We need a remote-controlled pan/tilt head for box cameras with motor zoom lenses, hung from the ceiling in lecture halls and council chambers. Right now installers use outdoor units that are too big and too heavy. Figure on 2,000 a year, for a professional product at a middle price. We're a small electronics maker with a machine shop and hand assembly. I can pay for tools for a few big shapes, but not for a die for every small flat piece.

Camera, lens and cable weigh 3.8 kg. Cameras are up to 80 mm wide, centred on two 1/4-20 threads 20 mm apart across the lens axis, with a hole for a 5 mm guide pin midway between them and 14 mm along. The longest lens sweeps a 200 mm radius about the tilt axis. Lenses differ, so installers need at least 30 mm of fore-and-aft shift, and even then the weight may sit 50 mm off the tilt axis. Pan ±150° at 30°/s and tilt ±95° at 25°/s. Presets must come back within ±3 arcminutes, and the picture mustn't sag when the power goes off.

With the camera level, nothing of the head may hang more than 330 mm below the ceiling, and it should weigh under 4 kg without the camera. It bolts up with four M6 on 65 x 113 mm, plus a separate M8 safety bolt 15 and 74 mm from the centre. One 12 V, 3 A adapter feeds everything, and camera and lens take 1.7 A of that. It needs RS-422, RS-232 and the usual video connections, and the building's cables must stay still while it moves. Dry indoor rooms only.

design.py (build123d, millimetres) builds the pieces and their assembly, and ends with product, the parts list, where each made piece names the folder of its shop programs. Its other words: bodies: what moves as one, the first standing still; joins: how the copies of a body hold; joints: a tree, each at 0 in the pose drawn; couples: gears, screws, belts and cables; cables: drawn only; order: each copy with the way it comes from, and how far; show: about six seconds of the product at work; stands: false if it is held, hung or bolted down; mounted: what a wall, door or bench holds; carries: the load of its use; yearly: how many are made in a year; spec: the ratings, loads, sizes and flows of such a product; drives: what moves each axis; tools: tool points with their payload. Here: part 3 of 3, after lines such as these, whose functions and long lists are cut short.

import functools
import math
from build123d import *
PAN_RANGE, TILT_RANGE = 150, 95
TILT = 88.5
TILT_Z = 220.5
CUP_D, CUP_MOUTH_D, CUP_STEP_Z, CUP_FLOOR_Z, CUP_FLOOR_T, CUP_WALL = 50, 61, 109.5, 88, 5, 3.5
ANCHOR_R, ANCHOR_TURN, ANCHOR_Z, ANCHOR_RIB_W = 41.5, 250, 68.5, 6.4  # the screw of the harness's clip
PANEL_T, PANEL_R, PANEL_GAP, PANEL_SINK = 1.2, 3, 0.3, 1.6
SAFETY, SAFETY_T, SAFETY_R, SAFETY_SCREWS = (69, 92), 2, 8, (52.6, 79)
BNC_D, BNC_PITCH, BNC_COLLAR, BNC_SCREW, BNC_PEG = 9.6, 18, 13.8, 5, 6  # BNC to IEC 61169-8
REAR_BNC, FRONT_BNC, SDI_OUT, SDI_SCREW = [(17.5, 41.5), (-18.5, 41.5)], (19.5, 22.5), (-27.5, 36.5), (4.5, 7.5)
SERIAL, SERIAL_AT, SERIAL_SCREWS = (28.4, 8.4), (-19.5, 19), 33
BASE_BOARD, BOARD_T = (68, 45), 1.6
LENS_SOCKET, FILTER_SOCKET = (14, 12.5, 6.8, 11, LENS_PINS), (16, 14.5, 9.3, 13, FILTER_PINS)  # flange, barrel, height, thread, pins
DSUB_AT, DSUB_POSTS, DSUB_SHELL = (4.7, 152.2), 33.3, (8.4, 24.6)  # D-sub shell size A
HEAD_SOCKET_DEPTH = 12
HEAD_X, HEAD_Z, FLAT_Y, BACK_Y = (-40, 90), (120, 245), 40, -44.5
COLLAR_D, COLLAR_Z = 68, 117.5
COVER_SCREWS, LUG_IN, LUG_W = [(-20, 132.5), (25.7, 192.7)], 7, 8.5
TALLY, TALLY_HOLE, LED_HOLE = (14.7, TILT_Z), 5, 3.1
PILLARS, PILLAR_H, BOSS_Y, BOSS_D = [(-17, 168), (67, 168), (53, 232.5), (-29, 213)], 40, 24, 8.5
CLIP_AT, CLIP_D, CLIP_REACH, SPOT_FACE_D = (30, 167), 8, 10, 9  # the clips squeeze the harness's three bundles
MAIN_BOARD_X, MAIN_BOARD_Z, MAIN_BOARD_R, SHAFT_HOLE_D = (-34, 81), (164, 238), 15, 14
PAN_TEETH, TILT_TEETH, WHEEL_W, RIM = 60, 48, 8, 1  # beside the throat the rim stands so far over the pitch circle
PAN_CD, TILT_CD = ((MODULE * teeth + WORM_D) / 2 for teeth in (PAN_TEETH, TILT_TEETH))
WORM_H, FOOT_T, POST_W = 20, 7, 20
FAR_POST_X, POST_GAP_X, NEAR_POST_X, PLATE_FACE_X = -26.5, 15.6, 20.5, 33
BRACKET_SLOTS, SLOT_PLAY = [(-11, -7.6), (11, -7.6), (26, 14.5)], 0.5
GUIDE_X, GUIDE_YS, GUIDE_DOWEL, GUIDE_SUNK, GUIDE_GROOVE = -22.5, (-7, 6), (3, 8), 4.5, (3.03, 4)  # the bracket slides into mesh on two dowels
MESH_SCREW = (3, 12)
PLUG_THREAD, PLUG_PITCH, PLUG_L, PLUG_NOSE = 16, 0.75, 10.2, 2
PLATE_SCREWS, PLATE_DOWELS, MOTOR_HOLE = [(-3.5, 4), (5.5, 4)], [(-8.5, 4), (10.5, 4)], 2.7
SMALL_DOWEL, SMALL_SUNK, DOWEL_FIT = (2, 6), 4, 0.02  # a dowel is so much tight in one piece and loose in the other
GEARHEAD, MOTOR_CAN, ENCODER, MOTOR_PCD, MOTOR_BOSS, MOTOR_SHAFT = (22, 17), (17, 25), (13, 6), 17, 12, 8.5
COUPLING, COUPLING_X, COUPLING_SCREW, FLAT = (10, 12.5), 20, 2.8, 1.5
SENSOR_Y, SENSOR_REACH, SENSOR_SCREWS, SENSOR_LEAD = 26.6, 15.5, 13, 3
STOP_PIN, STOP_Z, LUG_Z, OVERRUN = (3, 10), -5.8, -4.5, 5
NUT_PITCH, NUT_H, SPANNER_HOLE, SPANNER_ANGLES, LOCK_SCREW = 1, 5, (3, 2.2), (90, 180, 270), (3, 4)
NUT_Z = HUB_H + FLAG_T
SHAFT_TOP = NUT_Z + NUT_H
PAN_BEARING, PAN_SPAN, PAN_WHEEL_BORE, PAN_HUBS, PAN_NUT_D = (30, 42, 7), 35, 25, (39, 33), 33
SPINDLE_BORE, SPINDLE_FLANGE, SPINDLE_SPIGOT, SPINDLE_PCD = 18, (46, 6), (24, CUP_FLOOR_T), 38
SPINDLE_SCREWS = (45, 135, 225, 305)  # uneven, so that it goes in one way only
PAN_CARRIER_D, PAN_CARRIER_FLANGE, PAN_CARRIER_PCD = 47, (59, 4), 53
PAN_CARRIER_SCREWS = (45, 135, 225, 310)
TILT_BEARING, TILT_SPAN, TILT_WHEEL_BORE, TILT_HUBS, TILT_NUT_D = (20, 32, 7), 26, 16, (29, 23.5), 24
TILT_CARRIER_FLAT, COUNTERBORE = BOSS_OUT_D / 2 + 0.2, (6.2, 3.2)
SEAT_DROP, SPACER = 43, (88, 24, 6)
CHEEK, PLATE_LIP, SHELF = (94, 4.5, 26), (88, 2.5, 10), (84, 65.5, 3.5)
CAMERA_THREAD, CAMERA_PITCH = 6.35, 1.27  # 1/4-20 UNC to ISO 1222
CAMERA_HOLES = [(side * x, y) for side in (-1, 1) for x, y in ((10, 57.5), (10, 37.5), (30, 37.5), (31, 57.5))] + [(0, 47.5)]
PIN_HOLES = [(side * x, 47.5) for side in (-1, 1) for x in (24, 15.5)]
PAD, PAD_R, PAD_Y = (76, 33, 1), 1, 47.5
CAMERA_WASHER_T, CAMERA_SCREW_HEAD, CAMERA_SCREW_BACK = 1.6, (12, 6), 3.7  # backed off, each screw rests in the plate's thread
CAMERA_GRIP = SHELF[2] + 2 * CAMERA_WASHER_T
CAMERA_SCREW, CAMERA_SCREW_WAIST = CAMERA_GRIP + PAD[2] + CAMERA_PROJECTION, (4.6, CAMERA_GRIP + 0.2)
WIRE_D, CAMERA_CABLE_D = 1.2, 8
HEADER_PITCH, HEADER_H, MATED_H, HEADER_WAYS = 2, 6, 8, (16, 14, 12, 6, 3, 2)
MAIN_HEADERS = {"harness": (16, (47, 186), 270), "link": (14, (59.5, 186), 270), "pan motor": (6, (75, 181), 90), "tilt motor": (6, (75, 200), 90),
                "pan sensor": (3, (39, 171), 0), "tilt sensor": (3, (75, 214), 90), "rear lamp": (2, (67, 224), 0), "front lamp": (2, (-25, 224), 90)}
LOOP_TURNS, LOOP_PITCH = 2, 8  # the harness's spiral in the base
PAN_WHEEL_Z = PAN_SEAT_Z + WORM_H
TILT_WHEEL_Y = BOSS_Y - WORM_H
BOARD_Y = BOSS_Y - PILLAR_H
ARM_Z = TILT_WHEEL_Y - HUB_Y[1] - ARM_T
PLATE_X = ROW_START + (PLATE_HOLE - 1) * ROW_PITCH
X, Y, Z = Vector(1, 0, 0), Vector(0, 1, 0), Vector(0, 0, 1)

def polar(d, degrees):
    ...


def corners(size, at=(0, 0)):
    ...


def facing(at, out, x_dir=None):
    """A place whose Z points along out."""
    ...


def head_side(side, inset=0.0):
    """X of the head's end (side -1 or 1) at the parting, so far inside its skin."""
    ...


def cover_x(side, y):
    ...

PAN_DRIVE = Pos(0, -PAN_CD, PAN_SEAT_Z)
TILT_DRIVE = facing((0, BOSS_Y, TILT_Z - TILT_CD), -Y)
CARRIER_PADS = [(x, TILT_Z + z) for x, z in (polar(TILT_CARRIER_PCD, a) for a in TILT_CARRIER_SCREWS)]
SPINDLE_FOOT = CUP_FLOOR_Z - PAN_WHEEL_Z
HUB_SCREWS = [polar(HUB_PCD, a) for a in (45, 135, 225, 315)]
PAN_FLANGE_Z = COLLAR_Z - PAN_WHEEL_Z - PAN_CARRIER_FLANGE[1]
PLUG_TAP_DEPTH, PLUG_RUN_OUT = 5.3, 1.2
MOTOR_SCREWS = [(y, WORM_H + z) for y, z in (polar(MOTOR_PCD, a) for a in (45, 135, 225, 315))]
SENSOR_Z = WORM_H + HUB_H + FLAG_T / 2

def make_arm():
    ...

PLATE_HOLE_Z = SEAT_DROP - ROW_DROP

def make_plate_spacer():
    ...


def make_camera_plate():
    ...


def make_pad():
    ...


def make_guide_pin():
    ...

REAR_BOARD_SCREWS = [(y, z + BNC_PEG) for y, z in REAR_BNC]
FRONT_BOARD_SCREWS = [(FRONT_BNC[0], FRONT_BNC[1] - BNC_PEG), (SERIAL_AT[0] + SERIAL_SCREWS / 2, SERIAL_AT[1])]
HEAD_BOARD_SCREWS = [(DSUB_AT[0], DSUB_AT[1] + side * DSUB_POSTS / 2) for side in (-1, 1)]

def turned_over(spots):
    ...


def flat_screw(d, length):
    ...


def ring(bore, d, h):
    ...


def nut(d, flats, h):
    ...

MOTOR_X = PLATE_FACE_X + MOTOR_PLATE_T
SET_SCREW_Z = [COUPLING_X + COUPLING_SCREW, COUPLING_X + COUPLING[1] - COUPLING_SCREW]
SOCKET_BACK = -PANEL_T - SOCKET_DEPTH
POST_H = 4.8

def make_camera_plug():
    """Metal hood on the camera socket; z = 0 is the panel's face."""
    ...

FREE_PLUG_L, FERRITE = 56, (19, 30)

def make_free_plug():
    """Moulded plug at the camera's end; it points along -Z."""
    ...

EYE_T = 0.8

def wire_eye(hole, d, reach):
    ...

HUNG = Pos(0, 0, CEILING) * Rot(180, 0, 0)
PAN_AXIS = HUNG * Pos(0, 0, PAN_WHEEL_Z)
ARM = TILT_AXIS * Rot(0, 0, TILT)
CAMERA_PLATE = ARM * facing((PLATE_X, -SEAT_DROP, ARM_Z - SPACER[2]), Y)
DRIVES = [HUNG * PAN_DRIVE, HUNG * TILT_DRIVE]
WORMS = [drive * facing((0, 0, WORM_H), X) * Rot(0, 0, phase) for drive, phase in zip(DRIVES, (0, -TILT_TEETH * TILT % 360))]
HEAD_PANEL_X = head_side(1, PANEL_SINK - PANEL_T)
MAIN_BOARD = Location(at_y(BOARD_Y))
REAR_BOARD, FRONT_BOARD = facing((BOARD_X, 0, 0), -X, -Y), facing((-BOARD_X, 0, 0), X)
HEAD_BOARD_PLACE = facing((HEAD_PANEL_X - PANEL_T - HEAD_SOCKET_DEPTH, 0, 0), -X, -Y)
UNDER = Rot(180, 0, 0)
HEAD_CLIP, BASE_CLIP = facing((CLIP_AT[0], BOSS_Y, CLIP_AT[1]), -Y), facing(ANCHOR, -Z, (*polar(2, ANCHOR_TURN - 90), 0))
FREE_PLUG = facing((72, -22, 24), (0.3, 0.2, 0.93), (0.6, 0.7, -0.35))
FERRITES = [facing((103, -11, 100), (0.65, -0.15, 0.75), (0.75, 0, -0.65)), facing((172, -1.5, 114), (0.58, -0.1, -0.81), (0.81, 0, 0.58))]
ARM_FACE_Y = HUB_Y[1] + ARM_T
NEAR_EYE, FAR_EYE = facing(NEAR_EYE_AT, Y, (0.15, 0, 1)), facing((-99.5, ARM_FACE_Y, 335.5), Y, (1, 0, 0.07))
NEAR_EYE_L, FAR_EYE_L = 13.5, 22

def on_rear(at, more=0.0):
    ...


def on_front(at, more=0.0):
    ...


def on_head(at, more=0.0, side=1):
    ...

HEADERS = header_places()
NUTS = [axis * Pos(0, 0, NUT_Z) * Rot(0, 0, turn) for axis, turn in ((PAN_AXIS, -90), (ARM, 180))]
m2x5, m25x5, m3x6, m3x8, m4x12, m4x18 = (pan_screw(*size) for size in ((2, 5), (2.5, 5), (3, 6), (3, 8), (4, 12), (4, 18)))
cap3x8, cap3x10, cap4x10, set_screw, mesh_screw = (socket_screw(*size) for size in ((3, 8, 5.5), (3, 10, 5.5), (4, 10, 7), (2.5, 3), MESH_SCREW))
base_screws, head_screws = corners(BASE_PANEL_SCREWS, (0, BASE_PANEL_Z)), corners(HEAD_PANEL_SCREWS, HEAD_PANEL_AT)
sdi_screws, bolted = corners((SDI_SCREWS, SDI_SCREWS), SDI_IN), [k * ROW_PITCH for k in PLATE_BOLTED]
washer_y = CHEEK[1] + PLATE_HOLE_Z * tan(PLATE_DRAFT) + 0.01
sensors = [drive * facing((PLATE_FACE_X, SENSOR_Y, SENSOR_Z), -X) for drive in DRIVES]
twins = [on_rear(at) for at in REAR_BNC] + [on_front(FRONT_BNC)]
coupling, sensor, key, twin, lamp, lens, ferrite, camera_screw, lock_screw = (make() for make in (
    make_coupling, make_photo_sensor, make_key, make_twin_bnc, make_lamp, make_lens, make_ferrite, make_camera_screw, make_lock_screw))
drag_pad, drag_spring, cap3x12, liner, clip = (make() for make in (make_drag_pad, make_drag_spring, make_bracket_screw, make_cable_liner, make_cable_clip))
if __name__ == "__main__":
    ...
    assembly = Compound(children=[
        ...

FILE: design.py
        *[HUNG * facing((head_side(side, LUG_IN + 0.08), *TALLY), X * side) * lamp for side in (-1, 1)],  # Tally LED
        *[HUNG * facing((cover_x(side, TALLY[0]) + side * 0.03, *TALLY), X * side) * lens for side in (-1, 1)],  # Tally lens
        ARM * Pos(0, 0, ARM_Z) * make_arm(),  # Arm-1
        ARM * Pos(PLATE_X, -SEAT_DROP, ARM_Z - SPACER[2]) * make_plate_spacer(),  # Plate spacer-1
        CAMERA_PLATE * make_camera_plate(),  # Camera plate-1
        CAMERA_PLATE * make_pad(),  # Camera pad-1
        *[CAMERA_PLATE * Pos(*at, -CAMERA_GRIP - CAMERA_SCREW_BACK) * camera_screw for at in CAMERA_HOLES[:2]],  # Camera screw
        *[CAMERA_PLATE * Pos(*at, CAMERA_WASHER_T - CAMERA_GRIP) * ring(6.4, 12, CAMERA_WASHER_T) for at in CAMERA_HOLES[:2]],  # Camera washer
        *[CAMERA_PLATE * Pos(*at, -CAMERA_GRIP) * ring(6.5, 12.4, CAMERA_WASHER_T) for at in CAMERA_HOLES[:2]],  # Camera spring washer
        CAMERA_PLATE * Pos(*PIN_HOLES[0]) * make_guide_pin(),  # Guide pin-1
        HUNG * NEAR_EYE * wire_eye(4.2, 8, NEAR_EYE_L),  # Wire eye small-1
        HUNG * FAR_EYE * wire_eye(6.5, 11.5, FAR_EYE_L),  # Wire eye large-1
        on_head(DSUB_AT) * make_camera_plug(),  # Camera cable plug-1
        HUNG * FREE_PLUG * make_free_plug(),  # Camera cable free plug-1
        *[HUNG * place * ferrite for place in FERRITES],  # Ferrite
        *[on_rear(at) * m2x5 for at in base_screws],  # Screw M2x5
        *[on_front(at) * m2x5 for at in base_screws],  # Screw M2x5
        *[on_head(at, 0, side) * m2x5 for side in (1, -1) for at in head_screws],  # Screw M2x5
        *[on_front(SERIAL_AT) * Pos(side * SERIAL_SCREWS / 2, 0) * m2x5 for side in (-1, 1)],  # Screw M2x5
        *[place * Pos(side * SENSOR_SCREWS / 2, 0, 2) * m2x5 for place in sensors for side in (-1, 1)],  # Screw M2x5
        on_front(SDI_OUT) * Pos(SDI_SCREW[0], -SDI_SCREW[1]) * m2x5,  # Screw M2x5
        *[drive * facing((PLATE_FACE_X, *at), -X) * m25x5 for drive in DRIVES for at in MOTOR_SCREWS],  # Screw M2.5x5
        *[place * Pos(0, -BNC_SCREW) * m3x6 for place in twins],  # Screw M3x6
        *[HUNG * REAR_BOARD * Pos(*at, BOARD_T) * m3x6 for at in turned_over(REAR_BOARD_SCREWS)],  # Screw M3x6
        *[HUNG * FRONT_BOARD * Pos(*at, BOARD_T) * m3x6 for at in FRONT_BOARD_SCREWS],  # Screw M3x6
        *[HUNG * HEAD_BOARD_PLACE * Pos(*at, BOARD_T) * m3x6 for at in turned_over(HEAD_BOARD_SCREWS)],  # Screw M3x6
        *[on_head(at, 1.5) * m3x6 for at in sdi_screws],  # Screw M3x6
        *[HUNG * MAIN_BOARD * Pos(*at, BOARD_T) * m3x6 for at in PILLARS],  # Screw M3x6
        *[on_head(at, -PANEL_T - 2.4) * nut(3, 5.5, 2.4) for at in sdi_screws],  # Nut M3
        *[drive * facing((MOTOR_X, *at), X) * m3x8 for drive in DRIVES for at in PLATE_SCREWS],  # Screw M3x8
        *[HUNG * place * Pos(0, 0, 2) * m3x8 for place in (HEAD_CLIP, BASE_CLIP)],  # Screw M3x8
        *[drive * Pos(*at, FOOT_T) * cap3x12 for drive in DRIVES for at in BRACKET_SLOTS],  # Cap screw M3x12
        *[PAN_AXIS * Pos(*polar(PAN_CARRIER_PCD, a), PAN_FLANGE_Z) * UNDER * cap3x10 for a in PAN_CARRIER_SCREWS],  # Cap screw M3x10
        *[HUNG * facing((x, FLAT_Y - COUNTERBORE[1], z), Y) * cap3x8 for x, z in CARRIER_PADS],  # Cap screw M3x8
        *[PAN_AXIS * Pos(*polar(SPINDLE_PCD, a), SPINDLE_FOOT - CUP_FLOOR_T) * UNDER * cap4x10 for a in SPINDLE_SCREWS],  # Cap screw M4x10
        *[HUNG * Pos(*at) * UNDER * flat_screw(3, 8) for at in corners(SAFETY_SCREWS)],  # Safety plate screw
        *[HUNG * facing((cover_x(side, y), y, z), X * side) * flat_screw(2.5, 6) for side in (-1, 1) for y, z in COVER_SCREWS],  # Cover screw
        *[ARM * Pos(*at, ARM_Z - EYE_T * (k == 0)) * UNDER * m4x12 for k, at in enumerate(HUB_SCREWS)],  # Screw M4x12
        *[CAMERA_PLATE * facing((x, washer_y, PLATE_HOLE_Z), Y) * ring(4.3, 9, 0.8) for x in bolted],  # Washer M4
        *[CAMERA_PLATE * facing((x, washer_y + 0.8, PLATE_HOLE_Z), Y) * ring(4.1, 7.6, 0.9) for x in bolted],  # Spring washer M4
        *[CAMERA_PLATE * facing((x, washer_y + 1.7, PLATE_HOLE_Z), Y) * m4x18 for x in bolted],  # Screw M4x18
    ])


# ---------------------------------------------------------------- product

def spot(*at, place=Pos()):
    """A point of the unit's frame, or of a place in it, in the room."""
    return [round(v, 3) for v in (HUNG * place * Pos(*at)).position]


def way(x, y, z):
    return [round(x, 3), round(-y, 3), round(-z, 3)]


def copies(piece, first, last=None):
    return [f"{piece}-{n}" for n in range(first, (last or first) + 1)]


def ones(*pieces):
    return [f"{piece}-1" for piece in pieces]


def thread(d, pitch, start, end, male=False):
    return {"male": male, "d": d, "pitch": pitch, "from": list(start), "to": list(end)}


def made(folder, material, finish, **more):
    return {"folder": folder, "material": material, "finish": finish, **more}


def bought(name, material, finish, grams, *threads, **more):
    return {"bought": name, "material": material, "finish": finish, "grams": grams, **({"threads": list(threads)} if threads else {}), **more}


def bearing_pieces(piece, name, grams, balls=True):
    parts = (("inner ring", 0.35), ("outer ring", 0.52 if balls else 0.65), ("balls", 0.13))[:2 + balls]
    return {f"{piece} {part}": bought(name, "bearing steel", "ground steel", round(grams * share, 1)) for part, share in parts}


def motor_pieces(axis, rating):
    name = f"planetary gear motor 22 mm with 17 mm coreless motor and two-channel encoder, 12 V, 0.55 A, {rating}"
    holes = [thread(2.5, 0.45, (*at, 0), (*at, -4)) for at in (polar(MOTOR_PCD, a) for a in (45, 135, 225, 315))]
    return {f"{axis} gearhead": bought(name, "steel", "steel", 36, *holes), f"{axis} motor": bought(name, "steel", "zinc steel", 28),
            f"{axis} encoder": bought(name, "PBT-GF30", "black plastic", 3), f"{axis} motor shaft": bought(name, "steel C45", "steel", 1.2)}


def fine_nut(name, d, pitch, h, grams):
    return bought(name, "brass", "nickel", grams, thread(d, pitch, (0, 0, 0), (0, 0, h)))


def post(name, h, depth, grams):
    return bought(name, "brass", "nickel", grams, thread(3, 0.5, (0, 0, 0), (0, 0, -6), True), thread(3, 0.5, (0, 0, h), (0, 0, h - depth)))


PAINT, CAMERA_CABLE, WIRE = "#b3b3a6 paint", "camera cable with two plugs and two ferrites", "safety wire 1.2 mm with two swaged eyes"
CABLE_GREY = "#b5ad98 plastic"
pieces = {
    "Base": made("base", "aluminium A380", PAINT),
    "Safety plate": made("safety_plate", "steel DC01", "#8795a0 zinc steel"),
    "Rear panel": made("rear_panel", "steel DC01", PAINT),
    "Front panel": made("front_panel", "steel DC01", PAINT),
    "Head panel": made("head_panel", "steel DC01", PAINT),
    "Blank panel": made("blank_panel", "steel DC01", PAINT),
    "Head housing": made("head_housing", "aluminium A380", PAINT),
    "Cover": made("cover", "ABS V0", PAINT),
    "Rating label": made("rating_label", "PET", "#dcdad8 plastic"),
    "Pan spindle": made("pan_spindle", "steel C45", "steel", threads=[thread(PAN_WHEEL_BORE, NUT_PITCH, (0, 0, NUT_Z), (0, 0, SHAFT_TOP), True)]),
    "Pan carrier": made("pan_carrier", "aluminium 6061-T6", "aluminium"),
    "Pan spacer": made("pan_spacer", "mild steel S235", "steel"),
    "Pan wheel": made("pan_wheel", "phosphor bronze", "bronze"),
    "Pan flag": made("pan_flag", "steel DC01", "blackened steel"),
    "Tilt carrier": made("tilt_carrier", "aluminium 6061-T6", PAINT),
    "Tilt shaft": made("tilt_shaft", "steel C45", "steel", threads=[thread(TILT_WHEEL_BORE, NUT_PITCH, (0, 0, NUT_Z), (0, 0, SHAFT_TOP), True)]),
    "Tilt hub": made("tilt_hub", "aluminium 6061-T6", PAINT),
    "Tilt spacer": made("tilt_spacer", "mild steel S235", "steel"),
    "Tilt wheel": made("tilt_wheel", "phosphor bronze", "bronze"),
    "Tilt flag": made("tilt_flag", "steel DC01", "blackened steel"),
    "Worm bracket": made("worm_bracket", "aluminium 6061-T6", "aluminium",
                         threads=[thread(PLUG_THREAD, PLUG_PITCH, (FAR_POST_X, 0, WORM_H), (FAR_POST_X + PLUG_TAP_DEPTH, 0, WORM_H))]),
    "Worm": made("worm", "steel C45", "steel"),
    "End plug": made("end_plug", "brass C360", "brass", threads=[thread(PLUG_THREAD, PLUG_PITCH, (0, 0, -PLUG_L), (0, 0, -PLUG_NOSE), True)]),
    "Motor plate": made("motor_plate", "steel DC01", "zinc steel"),
    "Arm": made("arm", "aluminium 5052-H32", PAINT),
    "Plate spacer": made("plate_spacer", "aluminium 5052-H32", PAINT),
    "Camera plate": made("camera_plate", "aluminium A380", PAINT, threads=[thread(CAMERA_THREAD, CAMERA_PITCH, (*at, 0), (*at, -SHELF[2])) for at in CAMERA_HOLES]
                         + [thread(4, 0.7, (*at, 0), (*at, -SHELF[2])) for at in PIN_HOLES]),
    "Camera pad": made("camera_pad", "rubber", "black rubber"),
    "Camera screw": made("camera_screw", "stainless steel 303", "stainless steel",
                         threads=[thread(CAMERA_THREAD, CAMERA_PITCH, (0, 0, CAMERA_SCREW_WAIST[1]), (0, 0, CAMERA_SCREW), True)]),

    "Guide pin": made("guide_pin", "stainless steel 303", "stainless steel", threads=[thread(4, 0.7, (0, 0, -1.2), (0, 0, -SHELF[2] - 0.5), True)]),
    **{f"{axis} lock nut": made(f"{axis.lower()}_lock_nut", "free-cutting steel 11SMnPb30", "blackened steel", threads=[thread(bore, NUT_PITCH, (0, 0, 0), (0, 0, NUT_H))])
       for axis, bore in (("Pan", PAN_WHEEL_BORE), ("Tilt", TILT_WHEEL_BORE))},
    **{f"{name} board": made(f"{name.lower()}_board", "FR4", "green") for name in ("Main", "Rear", "Front", "Head")},
    "Drag pad": made("drag_pad", "acetal (POM)", "white plastic"),
    "Drag spring": made("drag_spring", "spring steel", "steel"),
    **bearing_pieces("Pan bearing", "shielded ball bearing 6806-ZZ C3, 30 x 42 x 7", 25),
    **bearing_pieces("Tilt bearing", "shielded ball bearing 6804-ZZ C3, 20 x 32 x 7", 18),
    **bearing_pieces("Worm bearing", "shielded angular contact ball bearing 719/6, 6 x 15 x 5, 25 degrees, C0 0.5 kN", 3.8, False),
    **motor_pieces("Pan", "28:1, 300 rpm, 0.13 N m"),
    **motor_pieces("Tilt", "42:1, 200 rpm, 0.2 N m"),
    "Coupling": bought("flexible shaft coupling 10 x 12.5, bores 4, 0.4 N m", "aluminium 6061-T6", "aluminium", 2.2,
                       *(thread(2.5, 0.45, (0, COUPLING[0] / 2, z), (0, 2, z)) for z in SET_SCREW_Z)),
    "Home sensor": bought("slotted photo sensor 5 V, 3 mm gap, with lead", "PC", "black plastic", 1.5),
    "Lock screw": bought("set screw with brass tip M3 x 4, socket 1.5", "steel", "black steel", 0.14, thread(3, 0.5, (0, 0, 0.7), (0, 0, LOCK_SCREW[1]), True)),
    "Key": bought("parallel key DIN6885 A 3 x 3 x 10, steel C45", "steel C45", "bright steel", 0.66),
    **{piece: bought(f"hardened dowel pin {d} m6 x {length}, steel, ISO 8734", "hardened steel, 60 HRC", "ground steel", round(0.0061 * d * d * length, 2))
       for piece, (d, length) in (("Stop pin", STOP_PIN), ("Dowel 3x8", GUIDE_DOWEL), ("Dowel 2x6", SMALL_DOWEL))},
    "Twin BNC socket": bought("twin BNC socket block 75 ohm for boards", "zinc", "nickel", 28, thread(3, 0.5, (0, -BNC_SCREW, -PANEL_T), (0, -BNC_SCREW, -PANEL_T - 6)),
                              thread(3, 0.5, (0, BNC_PEG, SOCKET_BACK), (0, BNC_PEG, SOCKET_BACK + 6))),
    "SDI out socket": bought("BNC socket 75 ohm for boards", "zinc", "nickel", 14,
                             thread(2, 0.4, (SDI_SCREW[0], -SDI_SCREW[1], -PANEL_T), (SDI_SCREW[0], -SDI_SCREW[1], -PANEL_T - 5))),
    "SDI in socket": bought("BNC socket 75 ohm with square flange", "brass", "nickel", 13),
    "1394 socket": bought("IEEE 1394 socket 6 way, upright", "steel", "nickel", 3),
    "RJ45 socket": bought("shielded RJ45 socket 8P8C, upright", "PBT-GF30", "nickel", 4),
    "Terminal block": bought("screw terminal block 5 way, 5 mm pitch, 10 A", "PA6", "dark grey plastic", 9),
    "Serial socket": bought("half-pitch socket 28 way, upright", "zinc", "nickel", 12,
                            *(thread(2, 0.4, (side * SERIAL_SCREWS / 2, 0, -PANEL_T), (side * SERIAL_SCREWS / 2, 0, -PANEL_T - 5)) for side in (-1, 1)),
                            thread(3, 0.5, (SERIAL_SCREWS / 2, 0, SOCKET_BACK), (SERIAL_SCREWS / 2, 0, SOCKET_BACK + 6))),
    "Lens socket": bought("round lens socket 12 way", "zinc", "nickel", 7, thread(LENS_SOCKET[3], 0.75, (0, 0, 0), (0, 0, -7), True)),
    "Lens socket nut": fine_nut("panel nut M11x0.75", LENS_SOCKET[3], 0.75, 2, 0.9),
    "Filter socket": bought("round filter socket 6 way", "zinc", "nickel", 10, thread(FILTER_SOCKET[3], 0.75, (0, 0, 0), (0, 0, -7), True)),
    "Filter socket nut": fine_nut("panel nut M13x0.75", FILTER_SOCKET[3], 0.75, 2, 1.1),
    "Camera socket": bought("high-density D-sub socket, shell A, upright, 3 A a contact", "PBT-GF30", "nickel", 11,
                            *(thread(3, 0.5, (0, side * DSUB_POSTS / 2, -PANEL_T), (0, side * DSUB_POSTS / 2, -PANEL_T - HEAD_SOCKET_DEPTH)) for side in (-1, 1))),
    "Jack post": post("D-sub jack post M3", POST_H, 4, 0.9),
    "Standoff": post("brass board pillar M3, 40 long, with stud", PILLAR_H, 7, 8.8),
    **{f"{piece} {n} way": bought(f"keyed {kind} {n} way, 2 mm pitch, {2 if n < 14 else 3} A a contact", "PA6", "white plastic", round(grams * n, 1))
       for piece, kind, grams in (("Header", "board header", 0.09), ("Lead plug", "crimp housing", 0.07)) for n in HEADER_WAYS},
    "Cell holder": bought("slide-in holder for a 20 mm coin cell", "PA6", "black plastic", 1.3),
    "Cell": bought("lithium coin cell CR2032, 3 V, 0.22 Ah", "stainless steel", "stainless steel", 3),
    "Tally LED": bought("red LED 3 mm with lead, 2 V 10 mA", "epoxy", "red plastic", 0.2),
    "Tally lens": bought("red lamp lens 8 mm for a 5 mm hole", "PC", "#c0281e plastic", 0.2),
    "Cable clip": bought("nylon P-clip 8 mm, 8 wide, M3", "PA6", "black plastic", 0.6),
    "Cable liner": bought("flanged plain bush 16 x 18 x 12, flange 24, plastic", "PA6", "dark grey plastic", 1.2),
    "Camera cable plug": bought(CAMERA_CABLE, "zinc", "#c9b69c nickel", 48),
    "Camera cable free plug": bought(CAMERA_CABLE, "PVC", CABLE_GREY, 38),
    "Ferrite": bought(CAMERA_CABLE, "ferrite in PVC", CABLE_GREY, 19),
    "Wire eye small": bought(WIRE, "stainless steel", "stainless steel", 0.6),
    "Wire eye large": bought(WIRE, "stainless steel", "stainless steel", 1),
    **{f"Screw M{size}": {"bought": f"ISO7045 M{size}", "finish": "nickel"} for size in ("2x5", "2.5x5", "3x6", "3x8", "4x12", "4x18")},
    **{f"Cap screw M{size}": {"bought": f"ISO4762 M{size}", "finish": "stainless steel"} for size in ("3x8", "3x10", "4x10")},
    "Cap screw M3x12": bought("socket cap screw M3x12 with captive washer, ISO 10644", "steel", "zinc steel", 1.1, thread(3, 0.5, (0, 0, 0), (0, 0, -11.5), True)),
    "Set screw": {"bought": "ISO4026 M2.5x3"},
    "Mesh screw": {"bought": "ISO4026 M{}x{}".format(*MESH_SCREW)},
    "Safety plate screw": bought("countersunk cross-recess screw M3x8, class 4.8", "steel", "nickel", 0.6, thread(3, 0.5, (0, 0, -1.86), (0, 0, -8), True)),
    "Cover screw": bought("countersunk cross-recess screw M2.5x6", "steel", "nickel", 0.3, thread(2.5, 0.45, (0, 0, -1.55), (0, 0, -6), True)),
    "Nut M3": {"bought": "ISO4032 M3"},
    "Washer M4": {"bought": "ISO7089 M4", "finish": "nickel"},
    "Camera washer": {"bought": "ISO7089 M6", "finish": "nickel"},
    "Camera spring washer": bought("spring lock washer 1/4 inch, ASME B18.21.1, 6.5 x 12.4 x 1.6", "spring steel", "nickel", 1.1),
    "Spring washer M4": bought("spring lock washer M4, DIN 127 B, 4.1 x 7.6 x 0.9", "spring steel", "nickel", 0.2),
}


def header_copies(kind, *boards):
    """The copies of "Header" or "Lead plug" on these boards."""
    numbered = [(ways, board, sum(n == ways for n, _ in list(HEADERS.values())[:k + 1])) for k, ((board, _), (ways, _)) in enumerate(HEADERS.items())]
    return [f"{kind} {ways} way-{number}" for ways, board, number in numbered if board in boards]


def drive_copies(k):
    """What stands still in worm drive k, and what turns."""
    axis, pair = ("Pan", "Tilt")[k - 1], (2 * k - 1, 2 * k)
    still = [f"{piece}-{k}" for piece in ("Worm bracket", "End plug", "Drag pad", "Drag spring", "Mesh screw", "Motor plate", "Home sensor")]
    still += ones(f"{axis} gearhead", f"{axis} motor", f"{axis} encoder")
    turning = [f"Worm-{k}", f"Coupling-{k}", f"{axis} motor shaft-1", *copies("Set screw", *pair), *copies("Worm bearing inner ring", *pair)]
    return still + copies("Worm bearing outer ring", *pair), turning


def bearing(piece, n, balls=True):
    return [f"{piece} bearing {part}-{n}" for part in ("inner ring", "outer ring", "balls")[:2 + balls]]


HEAD_SOCKETS = ones("Lens socket", "Filter socket", "SDI in socket", "Camera socket")
REAR_SOCKETS = [*copies("Twin BNC socket", 1, 2), *ones("1394 socket", "RJ45 socket", "Terminal block")]
FRONT_SOCKETS = ["Twin BNC socket-3", *ones("Serial socket", "SDI out socket")]
CAMERA_CABLE_PARTS = [*ones("Camera cable plug", "Camera cable free plug"), *copies("Ferrite", 1, 2)]
bodies = {
    "base": ["Base-1"],
    "head": [*ones("Head housing", "Cover", "Rating label", "Head panel", "Blank panel", "Head board", "Main board", "Cell holder", "Cell", "Cable clip",
                   "Pan carrier", "Tilt carrier", "Lens socket nut", "Filter socket nut"), *HEAD_SOCKETS, *CAMERA_CABLE_PARTS, *drive_copies(1)[0], *drive_copies(2)[0],
             *(copy for axis in ("Pan", "Tilt") for n in (1, 2) for copy in bearing(axis, n)[1:]),
             *header_copies("Header", "main", "head"), *header_copies("Lead plug", "main", "head"), *copies("Jack post", 1, 2), *copies("Standoff", 1, 4),
             *copies("Tally LED", 1, 2), *copies("Tally lens", 1, 2), *copies("Screw M2x5", 9, 16), *copies("Screw M2x5", 19, 22), *copies("Screw M2.5x5", 1, 8),
             *copies("Screw M3x6", 8, 17), *copies("Nut M3", 1, 4), *copies("Screw M3x8", 1, 5), *copies("Cap screw M3x12", 1, 6),
             *copies("Cap screw M3x10", 1, 4), *copies("Cap screw M3x8", 1, 3), *copies("Cover screw", 1, 4), *copies("Dowel 3x8", 1, 4), *copies("Dowel 2x6", 1, 5)],
    "arm": [*ones("Arm", "Tilt shaft", "Tilt hub", "Tilt spacer", "Tilt wheel", "Tilt flag", "Tilt lock nut", "Plate spacer", "Camera plate", "Camera pad", "Guide pin",
                  "Wire eye small", "Wire eye large"), "Stop pin-2", "Lock screw-2", *copies("Key", 2, 3), *copies("Tilt bearing inner ring", 1, 2), *copies("Camera screw", 1, 2),
            *copies("Screw M4x12", 1, 4), *copies("Screw M4x18", 1, 2), *copies("Washer M4", 1, 2), *copies("Spring washer M4", 1, 2),
            *copies("Camera washer", 1, 2), *copies("Camera spring washer", 1, 2)],
    "pan worm": drive_copies(1)[1],
    "tilt worm": drive_copies(2)[1],
}

# Thread lock holds the end plugs, the mesh screws, the couplings' set screws and the screws of spindle, carriers and drives; it isn't listed
joins = [["Tilt hub-1", "Tilt shaft-1", "press"], ["Key-1", "Pan spindle-1", "press"], ["Key-2", "Tilt shaft-1", "press"], ["Key-3", "Tilt shaft-1", "press"],
         ["Stop pin-1", "Pan wheel-1", "press"], ["Stop pin-2", "Tilt wheel-1", "press"], ["Dowel 2x6-5", "Tilt carrier-1", "press"],
         ["Rating label-1", "Head housing-1", "glue"], ["Camera pad-1", "Camera plate-1", "glue"], ["Cell holder-1", "Main board-1", "solder"],
         ["Cell-1", "Cell holder-1", "snap"], ["Camera cable plug-1", "Camera socket-1", "press"]]
for n in (1, 2):
    joins += [[f"Pan bearing inner ring-{n}", "Pan spindle-1", "press"], [f"Tilt bearing inner ring-{n}", "Tilt shaft-1", "press"],
              [f"Pan bearing outer ring-{n}", "Pan carrier-1", "glue"], [f"Tilt bearing outer ring-{n}", "Tilt carrier-1", "glue"],
              [f"Cable liner-{n}", "Pan spindle-1", "press"], [f"Tally LED-{n}", "Head housing-1", "glue"], [f"Tally lens-{n}", "Cover-1", "glue"]]
    for k in (2 * n - 1, 2 * n):
        joins += [[f"Worm bearing inner ring-{k}", f"Worm-{n}", "press"], [f"Dowel 2x6-{k}", f"Worm bracket-{n}", "press"], [f"Dowel 3x8-{k}", "Head housing-1", "press"]]
for name, sockets in (("main", []), ("rear", REAR_SOCKETS), ("front", FRONT_SOCKETS), ("head", HEAD_SOCKETS)):
    joins += [[copy, f"{name.title()} board-1", "solder"] for copy in sockets + header_copies("Header", name)]
    joins += [[*pair, "press"] for pair in zip(header_copies("Lead plug", name), header_copies("Header", name))]


def put(what, toward=None, travel=40):
    """A step: toward is the side, in the unit's frame, that the copies come from."""
    return {"put": what if isinstance(what, list) else [what], **({"from": way(*toward), "travel": travel} if toward else {})}


def led(what, *moves):
    return {"put": what if isinstance(what, list) else [what], "path": [way(*move) for move in moves]}


def group(name, *steps):
    return {"group": name, "steps": list(steps)}


def drive_steps(k):
    axis, near = ("Pan", "Tilt")[k - 1], 2 * k
    screw_way = (HUNG.inverse() * WORMS[k - 1]).y_axis.direction
    return [group(f"worm {k}", put(f"Worm-{k}"), put(bearing("Worm", near - 1, False), -X, 10), put(bearing("Worm", near, False), X, 15)),
            group(f"motor {k}", put(f"Motor plate-{k}"), put(ones(*(f"{axis} {part}" for part in ("gearhead", "motor", "encoder", "motor shaft"))), X, 15),
                  put(copies("Screw M2.5x5", 4 * k - 3, 4 * k), -X, 15), put(f"Home sensor-{k}", -X, 15), put(copies("Screw M2x5", 17 + near, 18 + near), -X, 20)),
            group(f"plug {k}", put(f"End plug-{k}"), put(f"Drag spring-{k}", X, 12), put(f"Drag pad-{k}", X, 8)),
            group(f"drive {k}", put(f"Worm bracket-{k}"), put(copies("Dowel 2x6", near - 1, near), X, 10), put(f"Mesh screw-{k}", (-Y, -Z)[k - 1], 20),
                  put(f"@worm {k}", -X, 60), put(f"@plug {k}", -X, 16), put(f"Coupling-{k}", X, 16),
                  put(f"@motor {k}", X, 20), put(copies("Screw M3x8", near - 1, near), X, 60), put(copies("Set screw", near - 1, near), screw_way, 20))]


def board_steps(name, side, *more):
    return group(f"{name} board", put(f"{name.title()} board-1"), put(header_copies("Header", name), side, 12), *more)


HEAD_PLUGS = header_copies("Lead plug", "head")
# Each plug goes in with its lead, once its board is fixed: in the base through the open end, in the head before the main board, and on the main board from the cover's side
# The harness is threaded through the spindle plug by plug, and laid in its spiral, before the clips close round it; that has no step
# Inner rings are pressed on with a sleeve that bears on them alone, and the outer rings slide, so that no force passes the balls
# Worms and wheels get synthetic worm-gear grease with PTFE, NLGI 2. Each bracket is pushed in against its mesh screw, which is set with a dial gauge
#   until the wheel has BACKLASH of play at its tightest place; then the three screws are tightened. The gauging has no step of its own
order = [
    *drive_steps(1), *drive_steps(2),
    group("pan cartridge", put("Pan spindle-1"), put(bearing("Pan", 1), Z, 70), put("Pan spacer-1", Z, 65), put("Pan carrier-1", Z, 70), put(bearing("Pan", 2), Z, 35),
          led("Key-1", (3, 0, 0), (0, 0, 25))),
    group("pan wheel", put("Pan wheel-1"), put("Stop pin-1", -X, 14)),
    group("tilt wheel", put("Tilt wheel-1"), put("Stop pin-2", -(HUNG.inverse() * ARM).x_axis.direction, 14)),
    group("tilt carrier", put("Tilt carrier-1"), put("Dowel 2x6-5", Y, 15)),
    group("tilt hub", put("Tilt shaft-1"), put("Key-3", (HUNG.inverse() * ARM).x_axis.direction, 10), put("Tilt hub-1", -Y, 75), put(bearing("Tilt", 1), -Y, 60),
          put("Tilt spacer-1", -Y, 55)),
    board_steps("rear", -X), board_steps("front", X), board_steps("head", -X),
    group("rear panel", put("@rear board"), put(REAR_SOCKETS, X, 20), put(copies("Screw M3x6", 4, 5), -X, 15), put("Rear panel-1", X, 20), put(copies("Screw M3x6", 1, 2), X, 20)),
    group("front panel", put("@front board"), put(FRONT_SOCKETS, -X, 20), put(copies("Screw M3x6", 6, 7), X, 15), put("Front panel-1", -X, 20),
          put(["Screw M3x6-3", *copies("Screw M2x5", 17, 18), "Screw M2x5-23"], -X, 20)),
    group("head panel", put("Head panel-1"), put(HEAD_SOCKETS[:3], X, 20), put(ones("Lens socket nut", "Filter socket nut"), -X, 15), put(copies("Screw M3x6", 10, 13), X, 25),
          put(copies("Nut M3", 1, 4), -X, 15), put("Camera socket-1", -X, 15), put(copies("Jack post", 1, 2), X, 15), put("@head board", -X, 15),
          put(copies("Screw M3x6", 8, 9), -X, 15)),
    board_steps("main", -Y, put("Cell holder-1", Y, 12)),
    group("cover", put("Cover-1"), put("Tally lens-1", -X, 10), put("Tally lens-2", X, 10)),
    group("camera plate", put("Camera plate-1"), *(put(what, (HUNG.inverse() * CAMERA_PLATE).z_axis.direction * side, 20)
                                                   for what, side in (("Camera pad-1", 1), ("Guide pin-1", 1), (copies("Camera washer", 1, 2), -1),
                                                                      (copies("Camera spring washer", 1, 2), -1), (copies("Camera screw", 1, 2), -1)))),
    put("Head housing-1"), led(copies("Dowel 3x8", 1, 2), (0, 0, 12), (0, -30, 0)), put(copies("Dowel 3x8", 3, 4), -Y, 75),
    led("Tally LED-1", (8, 0, 0), (0, -70, 0)), led("Tally LED-2", (-8, 0, 0), (0, -70, 0)),
    put("@pan cartridge", -Z, 55), put(copies("Cap screw M3x10", 1, 4), -Z, 35),
    led("@pan wheel", (0, 0, 26), (0, -80, 0)), led("Pan flag-1", (0, 0, 8), (0, -80, 0)), led("Pan lock nut-1", (0, 0, 8), (0, -80, 0)),
    put("Lock screw-1", -Y, 40), led("Cable liner-1", (0, 0, 15), (0, -80, 0)),
    put("@drive 1", -Y, 60), put(copies("Cap screw M3x12", 1, 3), Z, 40),
    put("@tilt carrier", -Y, 95), put(copies("Cap screw M3x8", 1, 3), Y, 20), put("@tilt hub", Y, 60), put(bearing("Tilt", 2), -Y, 70),
    led("Key-2", (HUNG.inverse() * ARM).x_axis.direction * 5, (0, -60, 0)), put("@tilt wheel", -Y, 65), put("Tilt flag-1", -Y, 50), put("Tilt lock nut-1", -Y, 50),
    put("Lock screw-2", (HUNG.inverse() * NUTS[1]).x_axis.direction, 12),
    led("@drive 2", (0, 0, -16), (0, -75, 0)), put(copies("Cap screw M3x12", 4, 6), -Y, 40),
    put("Base-1", -Z, 40), put(copies("Cap screw M4x10", 1, 4), -Z, 95), put("Cable liner-2", -Z, 100),
    put("Cable clip-1", -Y, 75), put("Screw M3x8-5", -Y, 75), put("Cable clip-2", -Z, 75), put("Screw M3x8-6", -Z, 80),
    put("@front panel", -X, 35), put(copies("Screw M2x5", 5, 8), -X, 20), led(header_copies("Lead plug", "front"), (7, 0, 0), (0, 0, -45)),
    put("@rear panel", X, 35), put(copies("Screw M2x5", 1, 4), X, 20), led(header_copies("Lead plug", "rear"), (-7, 0, 0), (0, 0, -20)),
    put("@head panel", X, 30), put(copies("Screw M2x5", 9, 12), X, 20), put("Blank panel-1", -X, 15), put(copies("Screw M2x5", 13, 16), -X, 15),
    *(led(copy, (-7, 0, 0), (0, -14, 0), (0, 0, rise), (0, -65, 0)) for copy, rise in zip(HEAD_PLUGS, (26, 26, 1))),
    put(copies("Standoff", 1, 4), -Y, 80), put("@main board", -Y, 45), put(copies("Screw M3x6", 14, 17), -Y, 35), put(header_copies("Lead plug", "main"), -Y, 30),
    put("Cell-1", Z, 30),
    put("@cover", -Y, 80), put(copies("Cover screw", 1, 2), -X, 15), put(copies("Cover screw", 3, 4), X, 15),
    put("Safety plate-1", -Z, 15), put(copies("Safety plate screw", 1, 4), -Z, 15), put("Rating label-1", Y, 30),
    put("Arm-1", Y, 20), put(ones("Wire eye small", "Wire eye large"), Y, 20), put(copies("Screw M4x12", 1, 4), Y, 20), put("Plate spacer-1", Y, 20),
    put("@camera plate", Y, 20), put(copies("Washer M4", 1, 2), Y, 70), put(copies("Spring washer M4", 1, 2), Y, 70), put(copies("Screw M4x18", 1, 2), Y, 85),
    put(CAMERA_CABLE_PARTS, X, 30),
]


def via(body, at, toward):
    return [body, spot(*at), way(*Vector(toward).normalized())]


def end_at(body, place, at, out, leaving):
    """A cable's end on a part whose mouth looks along out."""
    toward = (place * Pos(*out)).position - place.position
    return via(body, (place * Pos(*at)).position, toward * (1 if leaving else -1))


def plugged(board, use, leaving=False):
    return end_at("head" if board in ("main", "head") else "base", HEADERS[board, use][1], (0, 0, MATED_H), Z, leaving)


def cable(d, finish, *through):
    return {"d": d, "finish": finish, "through": list(through)}


def in_clip(body, place, at):
    """Through a clip, so far from the middle of its loop."""
    return [end_at(body, place, (x, CLIP_REACH + at[0], CLIP_D / 2 + 1 + at[1]), X, True) for x in (-4, 4)]


def on_spiral(r, turn, z, inward, rise=0.0, aside=(0, 0)):
    """A point of the service loop, so many degrees on from the base's clip."""
    (x, y), angle = polar(2 * r, ANCHOR_TURN - turn), ANCHOR_TURN - turn
    return via("base", (x + aside[0], y + aside[1], z), Vector(*polar(2, angle - 90), rise) - Vector(*polar(2 * inward, angle)))


def through_pan(level, clipped, in_bore):
    """From the base's clip in a flat spiral, which winds and unwinds like a clock spring, then loosely up the spindle and into the head's clip.
    The free length is 490, so even if all of it twisted, 150 degrees would be 310 a metre."""
    outer, mouth, whole = ANCHOR_R - CLIP_REACH, CUP_FLOOR_Z - CUP_FLOOR_T, 360 * LOOP_TURNS
    spiral = [on_spiral(outer - LOOP_PITCH * turn / 360, turn, level, 0.06) for turn in range(90, whole + 1, 90)]
    rise = [on_spiral(outer - LOOP_PITCH * LOOP_TURNS - 1.5, whole + 55, level + 0.3 * (mouth - level), 0.4, 1.1), on_spiral(2.5, whole + 120, mouth, 2.5, 2.7, in_bore)]
    return [end_at("base", BASE_CLIP, (-18, CLIP_REACH + clipped[0], 20 + clipped[1]), -Z, True), *in_clip("base", BASE_CLIP, clipped), *spiral, *rise,
            via("base", (*in_bore, mouth + 25), Z), via("head", (*in_bore, PAN_WHEEL_Z + 10), Z), *in_clip("head", HEAD_CLIP, clipped)]


def under_board(use):
    """Round the main board's near edge to a socket on the cover's side."""
    (x, z), edge = MAIN_HEADERS[use][1], MAIN_BOARD_Z[0] - 2.6
    return [via("head", (x, BOARD_Y, edge), -Y), via("head", (x, BOARD_Y - BOARD_T - MATED_H - (z - edge) / 2, (z + edge) / 2), Z), plugged("main", use)]


def round_board(use, level):
    """Round the nearer end of the main board, at that Z, to a socket on the cover's side."""
    x, z = MAIN_HEADERS[use][1]
    edge = MAIN_BOARD_X[x > 0] + math.copysign(1.2, x)
    return [via("head", (edge, BOARD_Y, level), -Y), via("head", ((x + edge) / 2, BOARD_Y - BOARD_T - MATED_H - 4, (z + level) / 2), (x - edge, 0, z - level)), plugged("main", use)]


ENCODER_X = MOTOR_X + GEARHEAD[1] + MOTOR_CAN[1] + 3
# Supply: 12 V, 3 A from the outside adapter at the terminal block, through clip-in fuse F1 (4 A) and transistor Q1, which blocks a reversed supply, on the rear board,
#   then up the harness (16 single wires in a braided sleeve) on three 3 A contacts a pole. The 3 A are shared so:
#   1.7 A for camera (1.2 A, resettable 2 A fuse F1 of the main board, two contacts of the link) and for lens and filter (0.5 A, resettable fuse F2, one contact);
#   1.1 A for both bridges together, which is both motors' rated current. Each bridge gives 0.9 A at the most; U2 reads their shunt and shortens the pulses above 1.1 A,
#   so one axis at a time has its peak torque;
#   0.2 A for the 5 V regulators of the main and the rear board. The CR2032 cell (3 V) keeps the presets, through 1 kilohm.
# Pan motor and encoder: bridge U3 and controller U2, by a 6-way ribbon. Tilt motor and encoder: bridge U4 and U2, by a 6-way ribbon.
# Home sensors: 5 V and an input of U2, by 3-way ribbons. Tally LEDs: transistors Q3 and Q4, by their leads and 2-way plugs.
# Control: RJ45 (RS-422 and tally) and the serial socket (RS-232), by the harness. The link carries camera data, and zoom, focus and iris at 2.5 to 7.5 V.
# Video passes from the head board to the base boards in two laced bundles of thin coax; the rear board's amplifier makes up for long cables.
# The worms and their drags hold the load, so there are no brakes; the unit has no stop button and no fan.
cables = [
    cable(4.5, "black plastic", plugged("rear", "harness", True), via("base", (-1, -28, 27), (-0.1, -0.3, 1)), *through_pan(58.5, (0.3, 1.7), (0.4, -2.2)), *under_board("harness")),
    cable(4, "grey plastic", plugged("rear", "video", True), via("base", (0, 3, 17), (0, -1, 0.4)), *through_pan(63, (-1.5, -1.3), (0.4, 2.2)), plugged("head", "rear video")),
    cable(3, "blue plastic", plugged("front", "video", True), via("base", (-1, 0, 34), (0.2, -1, 0)), *through_pan(67, (2.1, -1.3), (-2.7, 0)), plugged("head", "front video")),
    cable(2, "grey plastic", plugged("rear", "serial", True), plugged("front", "serial")),
    cable(2, "red plastic", plugged("head", "link", True), *under_board("link")),  # two layers of ribbon
    cable(1, "grey plastic", via("head", (ENCODER_X, -PAN_CD, PAN_WHEEL_Z + ENCODER[0] / 2), Z), via("head", (75, -33.5, 173), Z), plugged("main", "pan motor")),
    cable(1, "grey plastic", via("head", (ENCODER_X, TILT_WHEEL_Y - ENCODER[0] / 2, TILT_Z - TILT_CD), -Y), *round_board("tilt motor", 191)),
    cable(1, "black plastic", end_at("head", PAN_DRIVE, (PLATE_FACE_X, SENSOR_Y, SENSOR_Z), X, True), *under_board("pan sensor")),
    cable(1, "black plastic", end_at("head", TILT_DRIVE, (PLATE_FACE_X, SENSOR_Y, SENSOR_Z), X, True), via("head", (72, -6, 214), X), *round_board("tilt sensor", 205)),
    cable(1, "red plastic", via("head", (head_side(1, LUG_IN + 3), *TALLY), -X), via("head", (76, 7, 219), -Y), *round_board("rear lamp", 210)),
    cable(1, "red plastic", via("head", (head_side(-1, LUG_IN + 3), *TALLY), X), via("head", (-26, 7, 222), -Y), via("head", (-34, -6, 217), (-0.2, -1, -1)), *round_board("front lamp", 206)),
    cable(CAMERA_CABLE_D, CABLE_GREY, via("head", (HEAD_PANEL_X + 39, DSUB_AT[0], DSUB_AT[1] - 2.2), X), end_at("head", FERRITES[1], (0, 0, -FERRITE[1] / 2), Z, True),
          end_at("head", FERRITES[1], (0, 0, FERRITE[1] / 2), Z, True), via("head", (197, -7, 72), (0.3, -0.1, -1)), via("head", (226, -25, 17), (0.7, -0.7, 0)),
          via("head", (268, -45, 90), (0.1, 0, 1)), via("head", (205, -32, 178), (-1, 0.1, -0.1)), via("head", (141, -22, 147), (-0.75, 0.1, -0.65)),
          end_at("head", FERRITES[0], (0, 0, FERRITE[1] / 2), Z, False), end_at("head", FERRITES[0], (0, 0, -FERRITE[1] / 2), Z, False),
          end_at("head", FREE_PLUG, (0, 0, FREE_PLUG_L), Z, False), end_at("head", FREE_PLUG, (0, 0, FREE_PLUG_L / 2), Z, False)),
    cable(WIRE_D, "stainless steel", end_at("arm", NEAR_EYE, (NEAR_EYE_L, 0, 1.5), X, True), via("arm", (-12.3, ARM_FACE_Y + 1.5, 283), (-0.27, 0, 1)),
          via("arm", (-37.3, ARM_FACE_Y + 1.5, 322.5), (-0.78, 0, 0.63)), end_at("arm", FAR_EYE, (FAR_EYE_L, 0, 1.5), X, False)),
]

LEVEL = 180 - TILT  # the tilt at which the hung unit carries its camera level
CAMERA_AT = list((CAMERA_PLATE * Pos(CAMERA_HOLES[0][0], PAD_Y, PAD[2])).position)
product = {
    "name": "Indoor pan/tilt camera head",
    "yearly": 2000,
    "pieces": pieces,
    "bodies": bodies,
    "joins": joins,
    # The ranges are the controller's; each stop pin meets its lug OVERRUN further on.
    "joints": [
        {"name": "pan", "type": "hinge", "on": "base", "moves": "head", "at": spot(0, 0, COLLAR_Z), "axis": way(*Z), "range": [-PAN_RANGE, PAN_RANGE]},
        {"name": "tilt", "type": "hinge", "on": "head", "moves": "arm", "at": spot(0, FLAT_Y, TILT_Z), "axis": way(*-Y), "range": [LEVEL - TILT_RANGE, LEVEL + TILT_RANGE]},
        {"name": "pan worm", "type": "hinge", "on": "head", "moves": "pan worm", "at": spot(0, 0, WORM_H, place=PAN_DRIVE), "axis": way(*X)},
        {"name": "tilt worm", "type": "hinge", "on": "head", "moves": "tilt worm", "at": spot(0, 0, WORM_H, place=TILT_DRIVE), "axis": way(*X)},
    ],
    "couples": [{"follows": "pan worm", "drive": "pan", "ratio": PAN_TEETH, "between": ["Worm-1", "Pan wheel-1"]},
                {"follows": "tilt worm", "drive": "tilt", "ratio": -TILT_TEETH, "between": ["Worm-2", "Tilt wheel-1"]}],
    # Rated: the gearhead's torque, less the drag's 20 N mm, x the wheel's teeth x 0.42 for the greased worm gives 2.8 and 3.6 N m. Peak: at the bridge's current limit.
    # Presets are approached from one side, so that the gearheads' play drops out. There is no slip clutch: the axes must not be forced round by hand.
    "drives": [{"joint": "pan", "by": ["Pan gearhead-1", "Pan motor shaft-1"], "rated": 2.4, "peak": 4.8, "speed": 30, "brake": False},
               {"joint": "tilt", "by": ["Tilt gearhead-1", "Tilt motor shaft-1"], "rated": 3.0, "peak": 6.0, "speed": 25, "brake": False}],
    "tools": [{"on": "Camera plate-1", "at": CAMERA_AT, "payload_kg": 3.8}],
    "carries": [{"on": ["Camera plate-1"], "newtons": 38}],
    "cables": cables,
    "order": order,
    "show": [{"move": {"tilt": LEVEL}, "seconds": 1.6}, {"move": {"pan": 75}, "seconds": 1.2}, {"move": {"tilt": LEVEL + 30, "pan": -75}, "seconds": 2},
             {"move": {"tilt": LEVEL - 30, "pan": 0}, "seconds": 1.2}, {"move": {"tilt": 0}, "seconds": 1}],
    "stands": False,
    "mounted": ["Base-1", "Safety plate-1"],
    "spec": {"grams": 3500, "volts": 12, "watts": 36, "mates": [[screw, "1/4-20"] for screw in copies("Camera screw", 1, 2)],
             "loads": [{"joint": "pan", "newton_metres": 4.8}, {"joint": "tilt", "newton_metres": 6}]},
}
